We sell hand tools to watch repairers, who now take the hands off a watch with a pair of small levers, and often scratch the dial or lose a hand.
We need a bench hand remover that lifts the hands off the watch and keeps hold of them until the watchmaker lets them go.

1. Volume is 5,000 a year.
2. One hand works it, held upright like a pen. The other hand steadies the movement.
3. It takes hands fitted on tubes and pinions of up to 2.0 mm, with hubs as small as 0.8 mm. The gap under the hand is 0.3 mm, above the thin guard that the watchmaker lays on the dial.
4. It opens at least 6 mm to pass over the hub, for no more than 4 mm of finger travel and 8 N of finger force.
5. It frees hands that hold with up to 20 N, and raises them at least 1.5 mm. The movement must not be pulled out of its holder.
6. It holds the freed hands with 0.3 to 1 N, so that they neither drop nor bend. A stack of hands 2 mm high may come off in one go.
7. It goes back to its starting position by itself when released.
8. It is at most 130 mm long and 35 g, with a grip of 8 to 13 mm across.
9. It is used indoors. A drop of oil once a year is all the care it gets.
10. Works cost is 12 euros at most. Tooling is limited to 15,000 euros in total.
11. The maker is a small firm that makes watchmakers' tools. Assembly is by hand at a bench, with no automatic equipment.

The designer's answer:

**What the watch allows**

The hard limits are a 0.3 mm gap and a 20 N grip. Whatever goes under the hand must be thinner than 0.3 mm and still carry 20 N. I size each side for the whole load, because a hand may hang on one side first.

The lifting force must react on the watch itself. A gripper that the watchmaker pulls upward would put 20 N into the movement's holder, and would jump when the hand lets go. Two loose levers react on the dial, but need both hands and catch nothing. So I choose two jaws that stand on the dial guard and rock, worked by one handle above them.

**Two movements from one linkage**

Each jaw lever hangs on two links. A long link runs from its upper pivot, the elbow, to a yoke on the handle's head. A short link runs from its lower pivot to a rod that slides through head and handle.

- Pressing a knob on the rod spreads the short links and opens the jaws.
- Pushing the handle down the rod drives the elbows outward, and the jaws rock on their heels.

The elbow starts 22 mm above the dial, and the jaw rolls from its tip out to a heel about 4 mm away. An outward push at the elbow therefore gains at least five to one at the start, when the hand is tightest. Each jaw turns 42 degrees, which raises the hand about 2.1 mm at the bottom of the tip's notch.

The elbows end 24.7 mm off the axis and the yoke pivots stand 3.9 mm off it, so a long link under 20.8 mm could not reach. At 28 mm it ends 48 degrees from the axis and still pushes well.

**A blade thinner than the gap**

The tip edge is 0.2 mm high and its top rises at 5 degrees, so with the jaws shut it stays under 0.3 mm for the first 1.1 mm. It is equally thin across the jaw's 4 mm width, to pass under the hand's shank. A notch of 1.25 mm radius and 0.3 mm depth seats on tubes up to 2 mm. The two notches shut to a 0.6 mm gap, which still catches a 0.8 mm hub.

With all 20 N on one edge, bending peaks 1.2 mm back, where the blade is 0.226 mm thick: 20 × 1.2 / (4 × 0.226² / 6) = about 705 N/mm². Soft steel would bend, so the jaws are C45 hardened to 48 HRC, with a tensile strength of about 1,550 N/mm².

**One spring for both returns**

Separate springs for jaws and handle would mean more pieces to make and fit. One main spring round the rod does both jobs. It pushes a sleeve and an acetal disc down onto the short links, 2 mm outboard of their pins. That shuts the jaws, then draws the elbows in until a bump on each long link meets the head.

A spring outside the head would have only 3.6 mm left between disc and head at full lift, and this one is 6.6 mm long when solid (11 coils of 0.6 mm). So at rest it sits inside the head, and it pushes through the sleeve.

Its rate is 4.5 N/mm and it is preloaded by 2.5 mm, to 11 N. Opening squeezes it 0.77 mm more over 2.8 mm of knob travel, so the finger needs about 13 × 0.77 / 2.8 = 3.6 N before friction.

**Catching the hand**

A sprung plunger in the rod presses on the freed hand and clamps it on the tips. Its spring gives 0.060 N/mm and is 6.3 mm compressed when the plunger stands on the shut blades. The plunger can yield 8.3 mm. The rod comes 5.8 mm nearer the tips in a full lift, which leaves 2.5 mm for a stack of hands.

The holding force thus runs from 0.060 × 6.3 = 0.38 N to 0.060 × 14.6 = 0.88 N. A spring of 0.087 N/mm, compressed by 3.4 mm, would give 0.29 to 1.02 N and just miss at both ends. The softer one has 31 coils of 0.14 mm wire. It is 4.3 mm long when solid, and has 4.9 mm left with the plunger fully in.

**Stops**

- Closing: the blade edges meet.
- Opening: a 5 mm barrel on the upper rod lands on the floor of the head's counterbore.
- Lifting: each long link lies against a slanted face in its jaw, after 16.4 mm of handle travel.

**Mass and cost choose the handle**

The handle holds 2.2 cm³ of material. In brass that is 19 g, in ABS 2.3 g, and a brass one would take the 30 g tool to about 47 g. Moulding also leaves nothing to machine. The grip tapers by 0.5 degrees a side to leave the mould.

**Spending the tooling money**

Most of the money goes to the handle mould and the dies for the two links. The rivets and pins need only small heading tools. Both links are blanked from 0.8 mm strip, and each serves left and right by turning over. Their holes and webs are wider than the strip is thick. They are case-hardened to wear well on their pins.

The jaws are cut from 4 mm plate without a die, then drilled, slit and milled while soft. Only the blade's grinding, the polishing and the blackening follow hardening.

Head, upper rod and knob are turned from free-cutting brass. The lower rod is free-cutting steel, because its wall is only 0.65 mm round the plunger's bore, and so is the plunger. All five are nickel plated. The sleeve is cut from drawn brass tube, and the disc is turned from acetal so that the links slide on it without oil.

Rivets and lug pins are soft brass, headed from wire and peened by hand. Bar, tube, plate, strip and wire are bought. The springs are coiled to drawing, and no piece comes from a catalogue.

**Order of assembly**

1. Plunger spring and plunger go into the lower rod. A cross pin pressed through the rod's window keeps them there.
2. The short links are pinned in the lug block.
3. Disc, sleeve and head slide on from above.
4. The long links are riveted into the yoke, then the jaws onto their links, with a shim in each slit so that the links stay free.
5. The main spring drops in, and the upper rod screws down over it with thread lock. The thread catches before the spring is squeezed.
6. The handle is pressed on, and the knob screwed in with thread lock.

**Check against the brief**

- Volume, 5,000 a year: the processes suit it, with three main tools.
- One-handed use: met by layout; the feel is to be tested.
- Tubes, hubs and gap: met for hubs up to about 2.5 mm across on a 1 mm pinion, and 3 mm on a 2 mm tube. The blade is 0.2 mm high at the edge. On a 2 mm tube the jaws stand 1.8 degrees open, which tilts it, and it is under 0.3 mm for about 0.9 mm. It thickens behind that, so the hands must lie across the jaws. The brief names no largest hub; the buyer must confirm these sizes.
- Opening: met, 8 mm for 2.8 mm of travel. Finger force is estimated at 5 N with friction, to be tested.
- 20 N hands: the blade carries the load. The jaws push down on the guard, so the movement isn't pulled out of its holder. The lift is to be tested, because a tip may draw back up to 0.7 mm late in the stroke if its heel can't slide. A 0.8 mm hub has only 0.1 mm of blade under each side and would then fall through. The force to slide the heel must be worked out before release, and the heel reshaped if it can stick.
- Rise: met, 2.1 mm.
- Holding force: met, 0.38 N on empty blades and 0.88 N with the plunger fully in.
- Stack: met, 2.5 mm.
- Self-return: to be tested. At full lift the last degree squeezes the main spring 0.007 mm over 0.44 mm of rod travel, so it starts the return with only 14 × 0.007 / 0.44 = 0.2 N, against friction and the handle's weight. The plunger's spring adds about as much. More lift would cost more: the main spring's force vanishes at 53 degrees. The friction is still to be worked out; if it is too high, the slanted faces in the jaws must end the lift sooner, for which the rise leaves room.
- Length 115 mm, mass 30 g, grip 9.8 to 10.6 mm: met.
- Care: the disc runs dry and the pivots take the yearly drop of oil; wear is to be tested.
- Works cost and tooling: not costed. The moulded handle, shared strip and die-free jaws serve them, but both sums must be drawn up against 12 and 15,000 euros before the tools are ordered.
- Hand assembly: met by layout, as every join is pressed, screwed or peened at the bench.

Two more weak spots remain. The barrel leaves the head after 11.7 mm of the lift, and relies on a chamfer to find its way back. The guides' clearances let the rod stray only about 0.12 mm there, well within the chamfer's 0.3 mm, but how true the moulded handle sits on the head is to be tested. The thin blade edges are also the closing stop, so they must be level within 0.1 mm.

design.py (build123d, millimetres) builds the pieces and their assembly, and ends with product, the parts list, where each made piece names the folder of its shop programs. Its other words: bodies: what moves as one, the first standing still; joins: how the copies of a body hold; joints: a tree, each at 0 in the pose drawn; after: joints that move first; stops: copies that meet at the end of a range; loops: pins that close a linkage; followers: pushed along until they touch; springs: their two ends; order: each copy with the way it comes from, and how far; show: about six seconds of the product at work; stands: false if it is held, hung or bolted down; yearly: how many are made in a year; spec: the ratings, loads, sizes and flows of such a product.

FILE: design.py
"""X runs from the jaw tips to the knob."""
from math import acos, asin, atan2, cos, degrees, hypot, radians, sqrt, tan

from build123d import *


# Pivots
STRIP, SLIT = 0.8, 0.9  # the links' thickness, and the slits that they swing in
RIVET_D, RIVET_HOLE, RIVET_EYE = 1.2, 1.25, 1.3  # shank, hole in the cheeks, hole in a link
RIVET_HEAD_D, RIVET_HEAD_H = 1.7, 0.4
PIN_D, PIN_HOLE, PIN_EYE = 0.8, 0.85, 0.9  # the same for the lug pins
PIN_HEAD_D, PIN_HEAD_H = 1.1, 0.2

# Jaw lever: from its knuckle (the lower pivot), X along the lever and Y outward
JAW_ANGLE, JAW_T, JAW_BACK, JAW_FRONT, JAW_END_R = 27, 4, 2.4, -1.8, 3.6
JAW_ELBOW, JAW_TIP, JAW_HEEL = Vector(18.6, 0.3), Vector(-7.3, -1.3), Vector(-4.6, JAW_BACK)
SOLE_R, HEEL_R, JAW_LIP = 20, 1.5, Vector(-1, JAW_FRONT)
NOSE_H, NOSE_R = 0.4, 0.1  # the tip before it is ground, and its lower edge, where the jaws roll on each other
BLADE_EDGE, BLADE_L, BLADE_ANGLE, BLADE_ROOT_R = 0.2, 1, 5, 2  # for a hand 0.3 above the dial
ROOT_SWEEP = 50  # degrees of the blade's root, from where the hollow runs on to the lip
NOTCH_D, NOTCH_DEPTH = 2.5, 0.3  # seats on hour pipes to 2 (ETA 6497, 7750), and shuts under a hub of 0.8
GROOVE_END = 16.9  # from here the slit runs right through
JAW_SAW_D, POCKET_FLOOR, GROOVE_FLOOR = 16, 1.7, -1.3  # the slit's floor at the knuckle and along the lever
OPENING, LIFT = 10, 42  # degrees that a jaw turns to open and to lift

# Links
LINK_L, LINK_W, BUMP_AT, BUMP_R, LINK_BLEND = 28, 3, 22.9, 1.5, 0.4
SHORT_LEG, SHORT_ARM, SHORT_ARM_W = 8.2, 2, 2.6  # the arm lies in the lug block

# Head: from the mouth of its stop sleeve
HEAD_X, HEAD_L, HEAD_BORE, STOP_D, STOP_L = 38.8, 22.5, 4, 5, 8
YOKE_D, YOKE_L, YOKE_T, YOKE_EDGE_R, YOKE_PITCH = 12, 4.1, 5.4, 0.6, 7.8
WAIST_AT, WAIST_ROOT_D, WAIST_R = 14.6, 4.6, 1.1  # the flanks aim at the root, which is rounded
FERRULE_AT, FERRULE_D, FERRULE_EDGE_R = 15.8, 9.8, 0.2
YOKE_SAW_D, YOKE_FLOOR = 12, 2.3  # the sawn floor of each slit
SPIGOT_D, SPIGOT_L, PILOT_D, PILOT_L = 7, 8, 6.8, 1.5  # straight knurl behind a pilot, pressed into the handle
SPIGOT_BORE = 5.3  # for the upper rod's barrel, which its floor stops when the jaws are open
SPIGOT_END = HEAD_L + SPIGOT_L

# Handle: from its face on the ferrule
HANDLE_D, HANDLE_L, HANDLE_EDGE_R, HANDLE_RIM_R = 10.6, 44.5, 0.8, 0.3
DRAFT = 0.5  # the straight grip tapers to leave the mould
SOCKET_D, SOCKET_AT, SOCKET_L = 6.9, 3, 3  # the straight seat for the head's spigot
GUIDE_D, GUIDE_L, FUNNEL_D, FUNNEL_L = 3.8, 2, 6, 1  # for the upper rod

# Lower rod: from the foot of its lug block
BLOCK_X, BLOCK_L, BLOCK_D, BLOCK_T, FOOT_D, FOOT_L, LUG_PITCH = 9.6, 5.5, 7.2, 4, 5.7, 3, 4.4
STEM_D, STEM_END, SEAT_D, SEAT_END = 2.9, 35, 2.4, 48  # guides for the sleeve and the main spring
WELL_D, WELL_DEPTH = 1.6, 20.2  # for the plunger and its spring
WINDOW_SAW_D, WINDOW_FLOOR, WINDOW_END = 10, 0.5, 13.5  # sawn into the well for the links and the cross pin
BRIDGE_W = 4.6  # under the window the foot stays whole, and holds the cheeks apart
RECESS_D, RECESS_DEPTH = 3, 1.5  # takes the plunger's pad when freed hands lie under it at full stroke
STUD_D, STUD_PITCH, STUD_L, STUD_NECK_D, STUD_NECK_L = 2, 0.4, 4.5, 1.5, 1.1  # M2, also on the knob

# Upper rod and knob
ROD_D, ROD_L = 3.5, 54
BARREL_D, BARREL_L = 5, 23  # the rod's lower end: spring seat, opening stop, and grip for screwing it home
TAP_L, TAP_CORE, TAP_DEPTH = 5.2, 1.6, 6.5  # M2 in both ends
KNOB_D, KNOB_RIM, KNOB_DOME, COLLAR_D, COLLAR_L = 7.5, 1.6, 0.8, 4, 1
KNURL_TEETH, KNURL_DEPTH = 29, 0.3  # straight knurl DIN 82 RAA 0.8

# Pressure sleeve and disc
SLEEVE_D, SLEEVE_BORE, SLEEVE_L = 3.9, 3, 29  # bore and upper end
DISC_D, DISC_TOP_D, DISC_T, DISC_RIM, DISC_EDGE_R = 9.2, 7.8, 2.5, 1, 0.3

# Plunger: from its face
PLUNGER_D, PAD_D, PAD_L = 1.5, 2.7, 2.5
PAD_FACE_D, PAD_CONE_L, PLUNGER_L, CROSS_AT = 1.5, 0.5, 16.3, 15.3
CROSS_D, CROSS_L, CROSS_KNURL_D, CROSS_KNURL_L = 0.8, 2.6, 0.85, 1  # knurled in the middle

MAIN_SPRING = {"wire": 0.6, "outer": 3.8, "active_coils": 9, "free_length": 13}
PLUNGER_SPRING = {"wire": 0.14, "outer": 1.45, "active_coils": 29, "free_length": 19.5}  # holds hands with 0.38 to 0.88 N

EDGE, MOUTH, LEAD_IN = 0.1, 0.2, 0.3  # chamfers


def polar(length, angle):
    return Vector(length, 0).rotate(Axis.Z, angle)


def linkage(knuckle, jaw_angle):
    """One side's pivots (elbow, shoulder, lug) and the angles of its long and short link."""
    elbow = knuckle + JAW_ELBOW.rotate(Axis.Z, jaw_angle)
    long = degrees(asin((YOKE_PITCH / 2 - elbow.Y) / LINK_L))
    short = degrees(atan2(SHORT_ARM, SHORT_LEG) - asin((knuckle.Y - LUG_PITCH / 2) / hypot(SHORT_ARM, SHORT_LEG)))
    return elbow, elbow + polar(LINK_L, long), knuckle + Vector(SHORT_LEG, -SHORT_ARM).rotate(Axis.Z, short), long, short


def pose(turn):
    """Joint values for a turn of the jaws: open about the elbows (negative), or lifting as the tips roll on each other."""
    angle, nose = JAW_ANGLE + turn, Vector(NOSE_R, NOSE_R)
    knuckle = ELBOW - JAW_ELBOW.rotate(Axis.Z, angle) if turn < 0 else nose + (KNUCKLE - nose).rotate(Axis.Z, turn)
    _, shoulder, lug, long, short = linkage(knuckle, angle)
    return {"rod": (lug - LUG).X - (shoulder - SHOULDER).X,
            "shoulder": long - LINK_ANGLE, "elbow": turn - long + LINK_ANGLE, "lug": short - SHORT_ANGLE}


# Places at rest: the tips are together on the axis, and the plunger stands on the blades
AXIS_Z = HANDLE_D / 2
KNUCKLE = -JAW_TIP.rotate(Axis.Z, JAW_ANGLE)
ELBOW, SHOULDER, LUG, LINK_ANGLE, SHORT_ANGLE = linkage(KNUCKLE, JAW_ANGLE)
DISC_X = (KNUCKLE + polar(SHORT_LEG, SHORT_ANGLE)).X + LINK_W / 2
SLEEVE_X = DISC_X + DISC_T
ROD_X = BLOCK_X + SEAT_END
KNOB_X = ROD_X + ROD_L + COLLAR_L
HANDLE_X = HEAD_X + HEAD_L
PLUNGER_X = BLADE_EDGE + PAD_FACE_D / 2 * tan(radians(BLADE_ANGLE))
CROSS_X = PLUNGER_X + CROSS_AT
MAIN_SEATS = (SLEEVE_X + SLEEVE_L, ROD_X)
PLUNGER_SEATS = (PLUNGER_X + PLUNGER_L, BLOCK_X + WELL_DEPTH)
BLADE = Plane(Location(JAW_TIP, -JAW_ANGLE) * Location((BLADE_EDGE, 0), -BLADE_ANGLE))  # in the jaw, Y along the blade

# Ends of the travel: the upper rod lands in the head, and each long link lies down on the slanted end of its jaw's groove
OPEN, LIFTED = pose(-OPENING), pose(LIFT)
SPIGOT_FLOOR = round(ROD_X + OPEN["rod"] - HEAD_X, 1)
RAMP_ANGLE = LINK_ANGLE - JAW_ANGLE - LIFTED["elbow"]
RAMP = Axis(JAW_ELBOW + polar(LINK_W / 2, RAMP_ANGLE - 90), polar(1, RAMP_ANGLE))
RAMP_FOOT, RAMP_TOP = RAMP.intersect(Plane.ZX.offset(GROOVE_FLOOR)), RAMP.intersect(Plane.YZ.offset(GROOVE_END))


def corners(sketch, *points):
    return [sketch.vertices().sort_by_distance(Vector(p))[0] for p in points]


def stud(x, way):
    """Half section of a threaded stud with its relief, from a shoulder at x out to the axis."""
    depth = (STUD_D - STUD_NECK_D) / 2
    steps = [(0, STUD_NECK_D), (STUD_NECK_L, STUD_NECK_D), (STUD_NECK_L, STUD_D), (STUD_L - depth, STUD_D), (STUD_L, STUD_NECK_D), (STUD_L, 0)]
    return [(x + way * along, across / 2) for along, across in steps]


def jaw_outline():
    end = JAW_ELBOW.X + sqrt(JAW_END_R**2 - (JAW_BACK - JAW_ELBOW.Y) ** 2)
    root = BLADE.from_local_coords(Vector(BLADE_ROOT_R, BLADE_L) - polar(BLADE_ROOT_R, -ROOT_SWEEP))
    with BuildSketch() as outline:
        with BuildLine():
            Polyline(JAW_TIP, JAW_TIP + polar(NOSE_H, -JAW_ANGLE), root)
            TangentArc(root, JAW_LIP, tangent=BLADE.y_dir.rotate(Axis.Z, -ROOT_SWEEP))
            Line(JAW_LIP, (end, JAW_FRONT))
            RadiusArc((end, JAW_FRONT), (end, JAW_BACK), -JAW_END_R)
            Line((end, JAW_BACK), JAW_HEEL)
            RadiusArc(JAW_HEEL, JAW_TIP, -SOLE_R)
        make_face()
        fillet(corners(outline, JAW_HEEL), HEEL_R)
        fillet(corners(outline, JAW_TIP), NOSE_R)
    return outline.sketch


def make_jaw_lever():
    beyond = JAW_ELBOW.X + 2 * JAW_END_R
    with BuildPart() as jaw:
        extrude(jaw_outline(), JAW_T / 2, both=True)
        with BuildSketch():  # slit: the short link's pocket, the groove, and the long link's fork with its stop
            with Locations((0, POCKET_FLOOR)):
                Circle(JAW_SAW_D / 2, align=(Align.CENTER, Align.MAX))
            Polygon((0, JAW_FRONT), (beyond, JAW_FRONT), (beyond, JAW_BACK), (GROOVE_END, JAW_BACK),
                    RAMP_TOP, RAMP_FOOT, (0, GROOVE_FLOOR), align=None)
        extrude(amount=SLIT / 2, both=True, mode=Mode.SUBTRACT)
        with BuildSketch(BLADE), Locations((BLADE_ROOT_R, 0)):  # the blade, ground right across to pass under a hand's shank
            SlotCenterToCenter(2 * BLADE_L, 2 * BLADE_ROOT_R, rotation=90)
        extrude(amount=JAW_T / 2, both=True, mode=Mode.SUBTRACT)
        with Locations(Location(JAW_TIP, -JAW_ANGLE)), Locations((0, NOTCH_DEPTH - NOTCH_D / 2)):
            Cylinder(NOTCH_D / 2, 2 * NOSE_H, rotation=(0, 90, 0), mode=Mode.SUBTRACT)
        with Locations((0, 0), JAW_ELBOW):
            Hole(RIVET_HOLE / 2)
    return jaw.part


def make_long_link():
    bump_out = ((ELBOW + polar(BUMP_AT, LINK_ANGLE)).Y - STOP_D / 2 - BUMP_R) / cos(radians(LINK_ANGLE))
    with BuildPart() as link:
        with BuildSketch() as outline:
            SlotCenterPoint((LINK_L / 2, 0), (0, 0), LINK_W)
            with Locations((BUMP_AT, -bump_out)):  # the bump rests on the stop sleeve
                Circle(BUMP_R)
            fillet(corners(outline, *[(BUMP_AT + way * BUMP_R, -LINK_W / 2) for way in (1, -1)]), LINK_BLEND)
            with Locations((0, 0), (LINK_L, 0)):
                Circle(RIVET_EYE / 2, mode=Mode.SUBTRACT)
        extrude(amount=STRIP / 2, both=True)
    return link.part


def make_short_link():
    """A bell crank: the disc bears on its round corner, outboard of the lug pin."""
    with BuildPart() as link:
        with BuildSketch() as outline:
            SlotCenterPoint((SHORT_LEG / 2, 0), (0, 0), LINK_W)
            SlotCenterPoint((SHORT_LEG, -SHORT_ARM / 2), (SHORT_LEG, 0), SHORT_ARM_W)
            fillet(corners(outline, *[(SHORT_LEG + way * SHORT_ARM_W / 2, 0) for way in (1, -1)]), LINK_BLEND)
            Circle(RIVET_EYE / 2, mode=Mode.SUBTRACT)
            with Locations((SHORT_LEG, -SHORT_ARM)):
                Circle(PIN_EYE / 2, mode=Mode.SUBTRACT)
        extrude(amount=STRIP / 2, both=True)
    return link.part


def head_profile():
    yoke = [(STOP_L, YOKE_D / 2), (STOP_L + YOKE_L, YOKE_D / 2)]
    waist, ferrule = (WAIST_AT, WAIST_ROOT_D / 2), (FERRULE_AT, FERRULE_D / 2)
    mouth, rim = (0, STOP_D / 2), (HEAD_L, FERRULE_D / 2)
    pilot, end = SPIGOT_END - PILOT_L, (SPIGOT_END, PILOT_D / 2)
    spigot = [(HEAD_L, SPIGOT_D / 2), (pilot - LEAD_IN, SPIGOT_D / 2), (pilot, PILOT_D / 2), end, (SPIGOT_END, 0)]
    with BuildSketch() as profile:
        Polygon((0, 0), mouth, (STOP_L, STOP_D / 2), *yoke, waist, ferrule, rim, *spigot, align=None)
        fillet(corners(profile, *yoke), YOKE_EDGE_R)
        fillet(corners(profile, waist), WAIST_R)
        fillet(corners(profile, ferrule), FERRULE_EDGE_R)
        chamfer(corners(profile, mouth, rim, end), EDGE)
    return profile.sketch


def make_head():
    with BuildPart() as head:
        revolve(head_profile(), Axis.X)
        with BuildSketch(Plane.YZ):  # the yoke's flats
            with GridLocations(0, YOKE_T + YOKE_D, 1, 2):
                Rectangle(YOKE_D, YOKE_D)
        extrude(amount=WAIST_AT, mode=Mode.SUBTRACT)
        with Locations((SHOULDER.X - HEAD_X, 0)):
            with GridLocations(0, 2 * YOKE_FLOOR + YOKE_SAW_D, 1, 2):
                Cylinder(YOKE_SAW_D / 2, SLIT, mode=Mode.SUBTRACT)
            with GridLocations(0, YOKE_PITCH, 1, 2):
                Hole(RIVET_HOLE / 2)
        with Locations(Plane.YZ.offset(SPIGOT_END)):  # its chamfer leads the barrel back in after a lift
            CounterSinkHole(SPIGOT_BORE / 2, SPIGOT_BORE / 2 + LEAD_IN, SPIGOT_END - SPIGOT_FLOOR, 90)
        with Locations(Plane.ZY, Plane.YZ.offset(SPIGOT_FLOOR)):
            CounterSinkHole(HEAD_BORE / 2, HEAD_BORE / 2 + MOUTH, SPIGOT_FLOOR, 90)
    return head.part


def handle_body():
    """The grip without its bore."""
    with BuildPart() as body:
        with BuildSketch(Plane.YZ):
            Circle(HANDLE_D / 2)
        extrude(amount=HANDLE_L, taper=DRAFT)
        fillet(body.edges().sort_by(Axis.X)[-1], HANDLE_EDGE_R)
        fillet(body.edges().sort_by(Axis.X)[0], HANDLE_RIM_R)
    return body.part


def handle_bore():
    """The socket, drafted room for the rod, and a funnel into its guide."""
    guide = HANDLE_L - GUIDE_L
    steps = [(0, 0), (0, SPIGOT_D + 2 * LEAD_IN), (LEAD_IN, SPIGOT_D), (SOCKET_AT, SOCKET_D), (SOCKET_AT + SOCKET_L, SOCKET_D),
             (guide - FUNNEL_L, FUNNEL_D), (guide, GUIDE_D), (HANDLE_L, GUIDE_D), (HANDLE_L, 0)]
    with BuildPart() as bore:
        with BuildSketch():
            Polygon(*[(x, d / 2) for x, d in steps], align=None)
        revolve(axis=Axis.X)
    return bore.part


def make_handle():
    with BuildPart() as handle:
        add(handle_body())
        add(handle_bore(), mode=Mode.SUBTRACT)
    return handle.part


def lower_rod_profile():
    steps = [(0, 0), (0, FOOT_D), (FOOT_L, BLOCK_D), (BLOCK_L, BLOCK_D), (BLOCK_L, STEM_D),
             (STEM_END, STEM_D), (STEM_END + LEAD_IN, SEAT_D), (SEAT_END, SEAT_D)]
    with BuildSketch() as profile:
        Polygon(*[(x, d / 2) for x, d in steps], *stud(SEAT_END, 1), align=None)
        chamfer(corners(profile, (0, FOOT_D / 2)), LEAD_IN)
    return profile.sketch


def make_lower_rod():
    with BuildPart() as rod:
        revolve(lower_rod_profile(), Axis.X)
        split(bisect_by=Plane.XY.offset(BLOCK_T / 2), keep=Keep.BOTTOM)
        split(bisect_by=Plane.XY.offset(-BLOCK_T / 2), keep=Keep.TOP)
        with Locations(Plane.ZY):
            CounterBoreHole(WELL_D / 2, RECESS_D / 2, RECESS_DEPTH, WELL_DEPTH)
        with BuildSketch():  # a slit up each side of the block, sunk into the well above the foot
            with Locations((0, BRIDGE_W / 2)):
                Rectangle(BLOCK_L, BLOCK_D, align=Align.MIN)
            with Locations(((BLOCK_L + WINDOW_END) / 2, WINDOW_FLOOR + WINDOW_SAW_D / 2)):
                SlotCenterToCenter(WINDOW_END - BLOCK_L, WINDOW_SAW_D)
            mirror(about=Plane.XZ)
        extrude(amount=SLIT / 2, both=True, mode=Mode.SUBTRACT)
        with Locations((LUG.X - BLOCK_X, 0)), GridLocations(0, LUG_PITCH, 1, 2):
            Hole(PIN_HOLE / 2)
    return rod.part


def upper_rod_profile():
    steps = [(0, 0), (0, BARREL_D), (BARREL_L, BARREL_D), (BARREL_L + FUNNEL_L, ROD_D), (ROD_L, ROD_D), (ROD_L, 0)]
    with BuildSketch() as profile:
        Polygon(*[(x, d / 2) for x, d in steps], align=None)
        chamfer(corners(profile, (ROD_L, ROD_D / 2)), EDGE)
    return profile.sketch


def make_upper_rod():
    with BuildPart() as rod:
        revolve(upper_rod_profile(), Axis.X)
        with Locations(Plane.ZY, Plane.YZ.offset(ROD_L)):
            Hole(TAP_CORE / 2, TAP_DEPTH)
            Hole(STUD_D / 2, TAP_L)
    return rod.part


def knob_profile():
    crown, rim = (KNOB_RIM + KNOB_DOME, 0), (KNOB_RIM, KNOB_D / 2)
    with BuildSketch() as profile:
        with BuildLine():
            TangentArc(crown, rim, tangent=(0, 1))  # the dome under the finger
            Polyline(rim, (0, KNOB_D / 2), (0, COLLAR_D / 2), (-COLLAR_L, COLLAR_D / 2), *stud(-COLLAR_L, -1), crown)
        make_face()
    return profile.sketch


def make_knob():
    with BuildPart() as knob:
        revolve(knob_profile(), Axis.X)
        with BuildSketch(Plane.YZ), PolarLocations(KNOB_D / 2, KNURL_TEETH):
            RegularPolygon(KNURL_DEPTH, 4)
        extrude(amount=KNOB_RIM + KNOB_DOME, mode=Mode.SUBTRACT)
    return knob.part


def disc_profile():
    rim = [(0, DISC_D / 2), (DISC_RIM, DISC_D / 2), (DISC_T, DISC_TOP_D / 2)]
    with BuildSketch() as profile:
        Polygon((0, 0), *rim, (DISC_T, 0), align=None)
        fillet(corners(profile, *rim), DISC_EDGE_R)
    return profile.sketch


def make_pressure_disc():
    with BuildPart() as disc:
        revolve(disc_profile(), Axis.X)
        with Locations(Plane.ZY):
            Hole(SLEEVE_BORE / 2)
    return disc.part


def tube(plane, outer, bore, length):
    with BuildPart() as part:
        with BuildSketch(plane):
            Circle(outer / 2)
            Circle(bore / 2, mode=Mode.SUBTRACT)
        extrude(amount=length)
    return part.part


def make_pressure_sleeve():
    return tube(Plane.YZ, SLEEVE_D, SLEEVE_BORE, SLEEVE_L)


def coil(spring, seats):
    """The room that a spring takes between its seats."""
    return tube(Plane.XY, spring["outer"], spring["outer"] - 2 * spring["wire"], seats[1] - seats[0])


def make_main_spring():
    return coil(MAIN_SPRING, MAIN_SEATS)


def make_plunger_spring():
    return coil(PLUNGER_SPRING, PLUNGER_SEATS)


def plunger_profile():
    pad = [(0, PAD_FACE_D / 2), (PAD_CONE_L, PAD_D / 2), (PAD_L, PAD_D / 2)]  # the closing blades lift it by its cone
    with BuildSketch() as profile:
        Polygon((0, 0), *pad, (PAD_L, PLUNGER_D / 2), (PLUNGER_L, PLUNGER_D / 2), (PLUNGER_L, 0), align=None)
    return profile.sketch


def make_plunger():
    with BuildPart() as plunger:
        revolve(plunger_profile(), Axis.X)
        with Locations(Plane.XZ), Locations((CROSS_AT, 0)):
            Hole(CROSS_D / 2)
    return plunger.part


def make_cross_pin():
    with BuildPart() as pin:
        Cylinder(CROSS_D / 2, CROSS_L)
        chamfer(pin.edges().filter_by(GeomType.CIRCLE), EDGE)
        Cylinder(CROSS_KNURL_D / 2, CROSS_KNURL_L)
    return pin.part


def rivet(d, grip, head_d, head_h):
    """As set, with a low round-edged head on each cheek."""
    with BuildPart() as part:
        with BuildSketch(Plane.XY.offset(grip / 2)):
            Circle(head_d / 2)
        extrude(amount=head_h)
        fillet(part.edges().sort_by(Axis.Z)[-1], 0.8 * head_h)
        mirror(about=Plane.XY)
        Cylinder(d / 2, grip)
    return part.part


def make_jaw_rivet():
    return rivet(RIVET_D, JAW_T, RIVET_HEAD_D, RIVET_HEAD_H)


def make_yoke_rivet():
    return rivet(RIVET_D, YOKE_T, RIVET_HEAD_D, RIVET_HEAD_H)


def make_lug_pin():
    return rivet(PIN_D, BLOCK_T, PIN_HEAD_D, PIN_HEAD_H)


def on_axis(x):
    return Pos(x, 0, AXIS_Z)


def pair(piece, point, angle=0):
    """A copy on each side of the axis; the second is the first turned over."""
    return [on_axis(0) * Rot(X=turn) * Location(point, angle) * piece for turn in (0, 180)]


def pins(piece, *points):
    return [on_axis(0) * Pos(p.X, side * p.Y) * piece for p in points for side in (1, -1)]

if __name__ == "__main__":
    assembly = Compound(children=[
        on_axis(HEAD_X) * make_head(),  # Head-1
        on_axis(HANDLE_X) * make_handle(),  # Handle-1
        on_axis(BLOCK_X) * make_lower_rod(),  # Lower rod-1
        on_axis(ROD_X) * make_upper_rod(),  # Upper rod-1
        on_axis(KNOB_X) * make_knob(),  # Knob-1
        on_axis(DISC_X) * make_pressure_disc(),  # Pressure disc-1
        on_axis(SLEEVE_X) * make_pressure_sleeve(),  # Pressure sleeve-1
        on_axis(MAIN_SEATS[0]) * Rot(Y=90) * make_main_spring(),  # Main spring-1
        on_axis(PLUNGER_X) * make_plunger(),  # Plunger-1
        on_axis(PLUNGER_SEATS[0]) * Rot(Y=90) * make_plunger_spring(),  # Plunger spring-1
        on_axis(CROSS_X) * Rot(X=90) * make_cross_pin(),  # Cross pin-1
        *pair(make_jaw_lever(), KNUCKLE, JAW_ANGLE),  # Jaw lever
        *pair(make_long_link(), ELBOW, LINK_ANGLE),  # Long link
        *pair(make_short_link(), KNUCKLE, SHORT_ANGLE),  # Short link
        *pins(make_jaw_rivet(), KNUCKLE, ELBOW),  # Jaw rivet
        *pins(make_yoke_rivet(), SHOULDER),  # Yoke rivet
        *pins(make_lug_pin(), LUG),  # Lug pin
    ])


def at(x, y=0):
    return [x, y, AXIS_Z]

def made(name, material, finish, **more):
    return {name: {"folder": name.lower().replace(" ", "_"), "material": material, "finish": finish, **more}}


def thread(male, start, end):
    return {"male": male, "d": STUD_D, "pitch": STUD_PITCH, "from": [start, 0, 0], "to": [end, 0, 0]}


def there_and_back(turn, seconds, steps=10):
    poses = [pose(turn * (1 - abs(k) / steps)) for k in range(1 - steps, steps + 1)]
    return [{"move": {f"{joint} {n}": p[joint] for joint in ("shoulder", "lug") for n in SIDES},
             "seconds": seconds / len(poses), "steady": True} for p in poses]


SIDES = {1: 1, 2: -1}
TO_KNOB, TO_TIPS, UP = [1, 0, 0], [-1, 0, 0], [0, 0, 1]
# With the jaws open, the plunger hangs by its cross pin on the short links.
PLUNGER_DROP = CROSS_X - CROSS_D / 2 - LUG.X - sqrt((SHORT_ARM_W / 2) ** 2 - (LUG.Y - CROSS_L / 2 + EDGE) ** 2)
PLUNGER_RISE = BLOCK_X + RECESS_DEPTH - PLUNGER_X - PAD_L
LUG_SWING = degrees(acos((CROSS_L + LINK_W - LUG_PITCH) / 2 / SHORT_ARM)) + SHORT_ANGLE
PULL_OFF = 20  # newtons for a tight watch hand

product = {
    "name": "Plunger-type watch hand remover",
    "yearly": 5000,
    "stands": False,
    "pieces": {
        **made("Head", "brass C360", "nickel"),
        **made("Handle", "ABS", "black plastic"),
        **made("Lower rod", "free-cutting steel 11SMnPb30", "nickel",
               threads=[thread(True, SEAT_END + STUD_NECK_L, SEAT_END + STUD_L)]),
        **made("Upper rod", "brass C360", "nickel", threads=[thread(False, 0, TAP_L), thread(False, ROD_L, ROD_L - TAP_L)]),
        **made("Knob", "brass C360", "nickel", threads=[thread(True, -COLLAR_L - STUD_NECK_L, -COLLAR_L - STUD_L)]),
        **made("Pressure disc", "acetal (POM)", "black plastic"),
        **made("Pressure sleeve", "brass C260", "nickel"),
        **made("Main spring", "spring steel", "steel"),
        **made("Plunger", "free-cutting steel 11SMnPb30", "nickel"),
        **made("Plunger spring", "spring steel", "steel"),
        **made("Jaw lever", "steel C45", "#122d35 blackened steel"),
        **made("Long link", "case-hardening steel 16MnCr5", "blackened steel"),
        **made("Short link", "case-hardening steel 16MnCr5", "nickel"),
        **made("Jaw rivet", "brass C260", "brass", set=True),
        **made("Yoke rivet", "brass C260", "brass", set=True),
        **made("Lug pin", "brass C260", "brass", set=True),
        **made("Cross pin", "stainless steel 304", "steel"),
    },
    "bodies": {
        "handle": ["Head-1", "Handle-1", "Yoke rivet-1", "Yoke rivet-2"],
        "rod": ["Lower rod-1", "Upper rod-1", "Knob-1", "Lug pin-1", "Lug pin-2", "Main spring-1", "Plunger spring-1"],
        "sleeve": ["Pressure disc-1", "Pressure sleeve-1"],
        "plunger": ["Plunger-1", "Cross pin-1"],
        **{f"long link {n}": [f"Long link-{n}"] for n in SIDES},
        **{f"short link {n}": [f"Short link-{n}"] for n in SIDES},
        **{f"jaw {n}": [f"Jaw lever-{n}", f"Jaw rivet-{n}", f"Jaw rivet-{n + 2}"] for n in SIDES},
    },
    "joins": [
        ["Cross pin-1", "Plunger-1", "press"],
        ["Head-1", "Handle-1", "press"],
        *[["Upper rod-1", copy, "glue"] for copy in ("Lower rod-1", "Knob-1")],  # screwed together with thread lock
        # Each rivet and lug pin is peened with a shim in the slit, so that its link swings freely.
        *[[f"Yoke rivet-{n}", "Head-1", "stake"] for n in SIDES],
        *[[f"Lug pin-{n}", "Lower rod-1", "stake"] for n in SIDES],
        *[[f"Jaw rivet-{k}", f"Jaw lever-{n}", "stake"] for n in SIDES for k in (n, n + 2)],
    ],
    "joints": [
        # The knob is pressed to open the jaws, and the handle is pushed down the rod to lift.
        {"name": "rod", "type": "slide", "on": "handle", "moves": "rod", "at": at(HEAD_X), "axis": TO_KNOB,
         "range": [OPEN["rod"], LIFTED["rod"]]},
        {"name": "sleeve", "type": "slide", "on": "rod", "moves": "sleeve", "at": at(SLEEVE_X), "axis": TO_KNOB,
         "range": [0, SHORT_ARM]},  # the short links' whole throw
        {"name": "plunger", "type": "slide", "on": "rod", "moves": "plunger", "at": at(BLOCK_X), "axis": TO_KNOB,
         "range": [-PLUNGER_DROP, PLUNGER_RISE]},
        *[{"name": f"shoulder {n}", "type": "hinge", "on": "handle", "moves": f"long link {n}",
           "at": at(SHOULDER.X, side * SHOULDER.Y), "axis": [0, 0, side],
           "range": [LIFTED["shoulder"], 0]} for n, side in SIDES.items()],
        *[{"name": f"elbow {n}", "type": "hinge", "on": f"long link {n}", "moves": f"jaw {n}",
           "at": at(ELBOW.X, side * ELBOW.Y), "axis": [0, 0, side],
           "range": [OPEN["elbow"], LIFTED["elbow"]]} for n, side in SIDES.items()],
        # Knob and handle use a third of this swing.
        # With the rod at rest, a jaw can be pulled out by hand until its link meets the cross pin.
        *[{"name": f"lug {n}", "type": "hinge", "on": "rod", "moves": f"short link {n}",
           "at": at(LUG.X, side * LUG.Y), "axis": [0, 0, side],
           "range": [-LUG_SWING, 0], "after": {"rod": 0}} for n, side in SIDES.items()],
    ],
    "loops": [{"between": [f"jaw {n}", f"short link {n}"], "at": at(KNUCKLE.X, side * KNUCKLE.Y), "axis": UP}
              for n, side in SIDES.items()],
    "followers": [
        {"joint": "sleeve", "between": ["Pressure disc-1", "Short link-1", "Short link-2"], "toward": -1},
        # In use the watch's arbor and its freed hands push the plunger up, and the tips only when empty
        {"joint": "plunger", "between": ["Plunger-1", "Jaw lever-1", "Jaw lever-2"], "toward": -1},
    ],
    "stops": [
        {"joint": "rod", "at": OPEN["rod"], "between": ["Upper rod-1", "Head-1"]},
        *[{"joint": f"elbow {n}", "at": LIFTED["elbow"], "between": [f"Long link-{n}", f"Jaw lever-{n}"]} for n in SIDES],
        *[{"joint": "plunger", "at": -PLUNGER_DROP, "between": ["Cross pin-1", f"Short link-{n}"]} for n in SIDES],
        {"joint": "plunger", "at": PLUNGER_RISE, "between": ["Plunger-1", "Lower rod-1"]},
        *[{"joint": f"shoulder {n}", "at": 0, "between": [f"Long link-{n}", "Head-1"]} for n in SIDES],
        *[{"joint": f"lug {n}", "at": 0, "between": ["Jaw lever-1", "Jaw lever-2"]} for n in SIDES],
    ],
    "springs": [
        {"copy": "Main spring-1", "from": ["sleeve", at(MAIN_SEATS[0])], "to": ["rod", at(MAIN_SEATS[1])]},
        {"copy": "Plunger spring-1", "from": ["plunger", at(PLUNGER_SEATS[0])], "to": ["rod", at(PLUNGER_SEATS[1])]},
    ],
    "order": [
        {"put": ["Lower rod-1"]},
        {"put": ["Plunger spring-1"], "from": TO_TIPS, "travel": 22},
        {"put": ["Plunger-1"], "from": TO_TIPS, "travel": 12},
        {"put": ["Cross pin-1"], "from": [0, 1, 0], "travel": 5},  # through the window, with a shouldered punch that centres it
        *[{"put": [f"Short link-{n}"], "from": [0, side, 0], "travel": 8} for n, side in SIDES.items()],
        {"put": ["Lug pin-1", "Lug pin-2"], "from": UP, "travel": 8},
        *[{"put": [copy], "from": TO_KNOB, "travel": 50} for copy in ("Pressure disc-1", "Pressure sleeve-1", "Head-1")],
        *[{"put": [f"Long link-{n}"], "from": [0, side, 0], "travel": 10} for n, side in SIDES.items()],
        {"put": ["Yoke rivet-1", "Yoke rivet-2"], "from": UP, "travel": 12},
        *[{"put": [f"Jaw lever-{n}"], "from": [-0.5, side, 0], "travel": 15} for n, side in SIDES.items()],
        {"put": [f"Jaw rivet-{k}" for k in (1, 2, 3, 4)], "from": UP, "travel": 12},
        *[{"put": [copy], "from": TO_KNOB, "travel": 60} for copy in ("Main spring-1", "Upper rod-1", "Handle-1", "Knob-1")],
    ],
    "show": there_and_back(-OPENING, 2.4) + there_and_back(LIFT, 3.6),
    "spec": {
        "size": [115, None, 11],
        "grams": 30,
        "work": [{"drive": "rod", "by": "finger", "out": "elbow 1", "travel": LIFT,
                  "newtons": PULL_OFF * (JAW_HEEL - JAW_TIP).length}],
        "loads": [{"on": f"Jaw lever-{n}", "newtons": PULL_OFF, "way": TO_TIPS, "at": at(BLADE_EDGE, side * NOTCH_DEPTH)}
                  for n, side in SIDES.items()],
    },
}
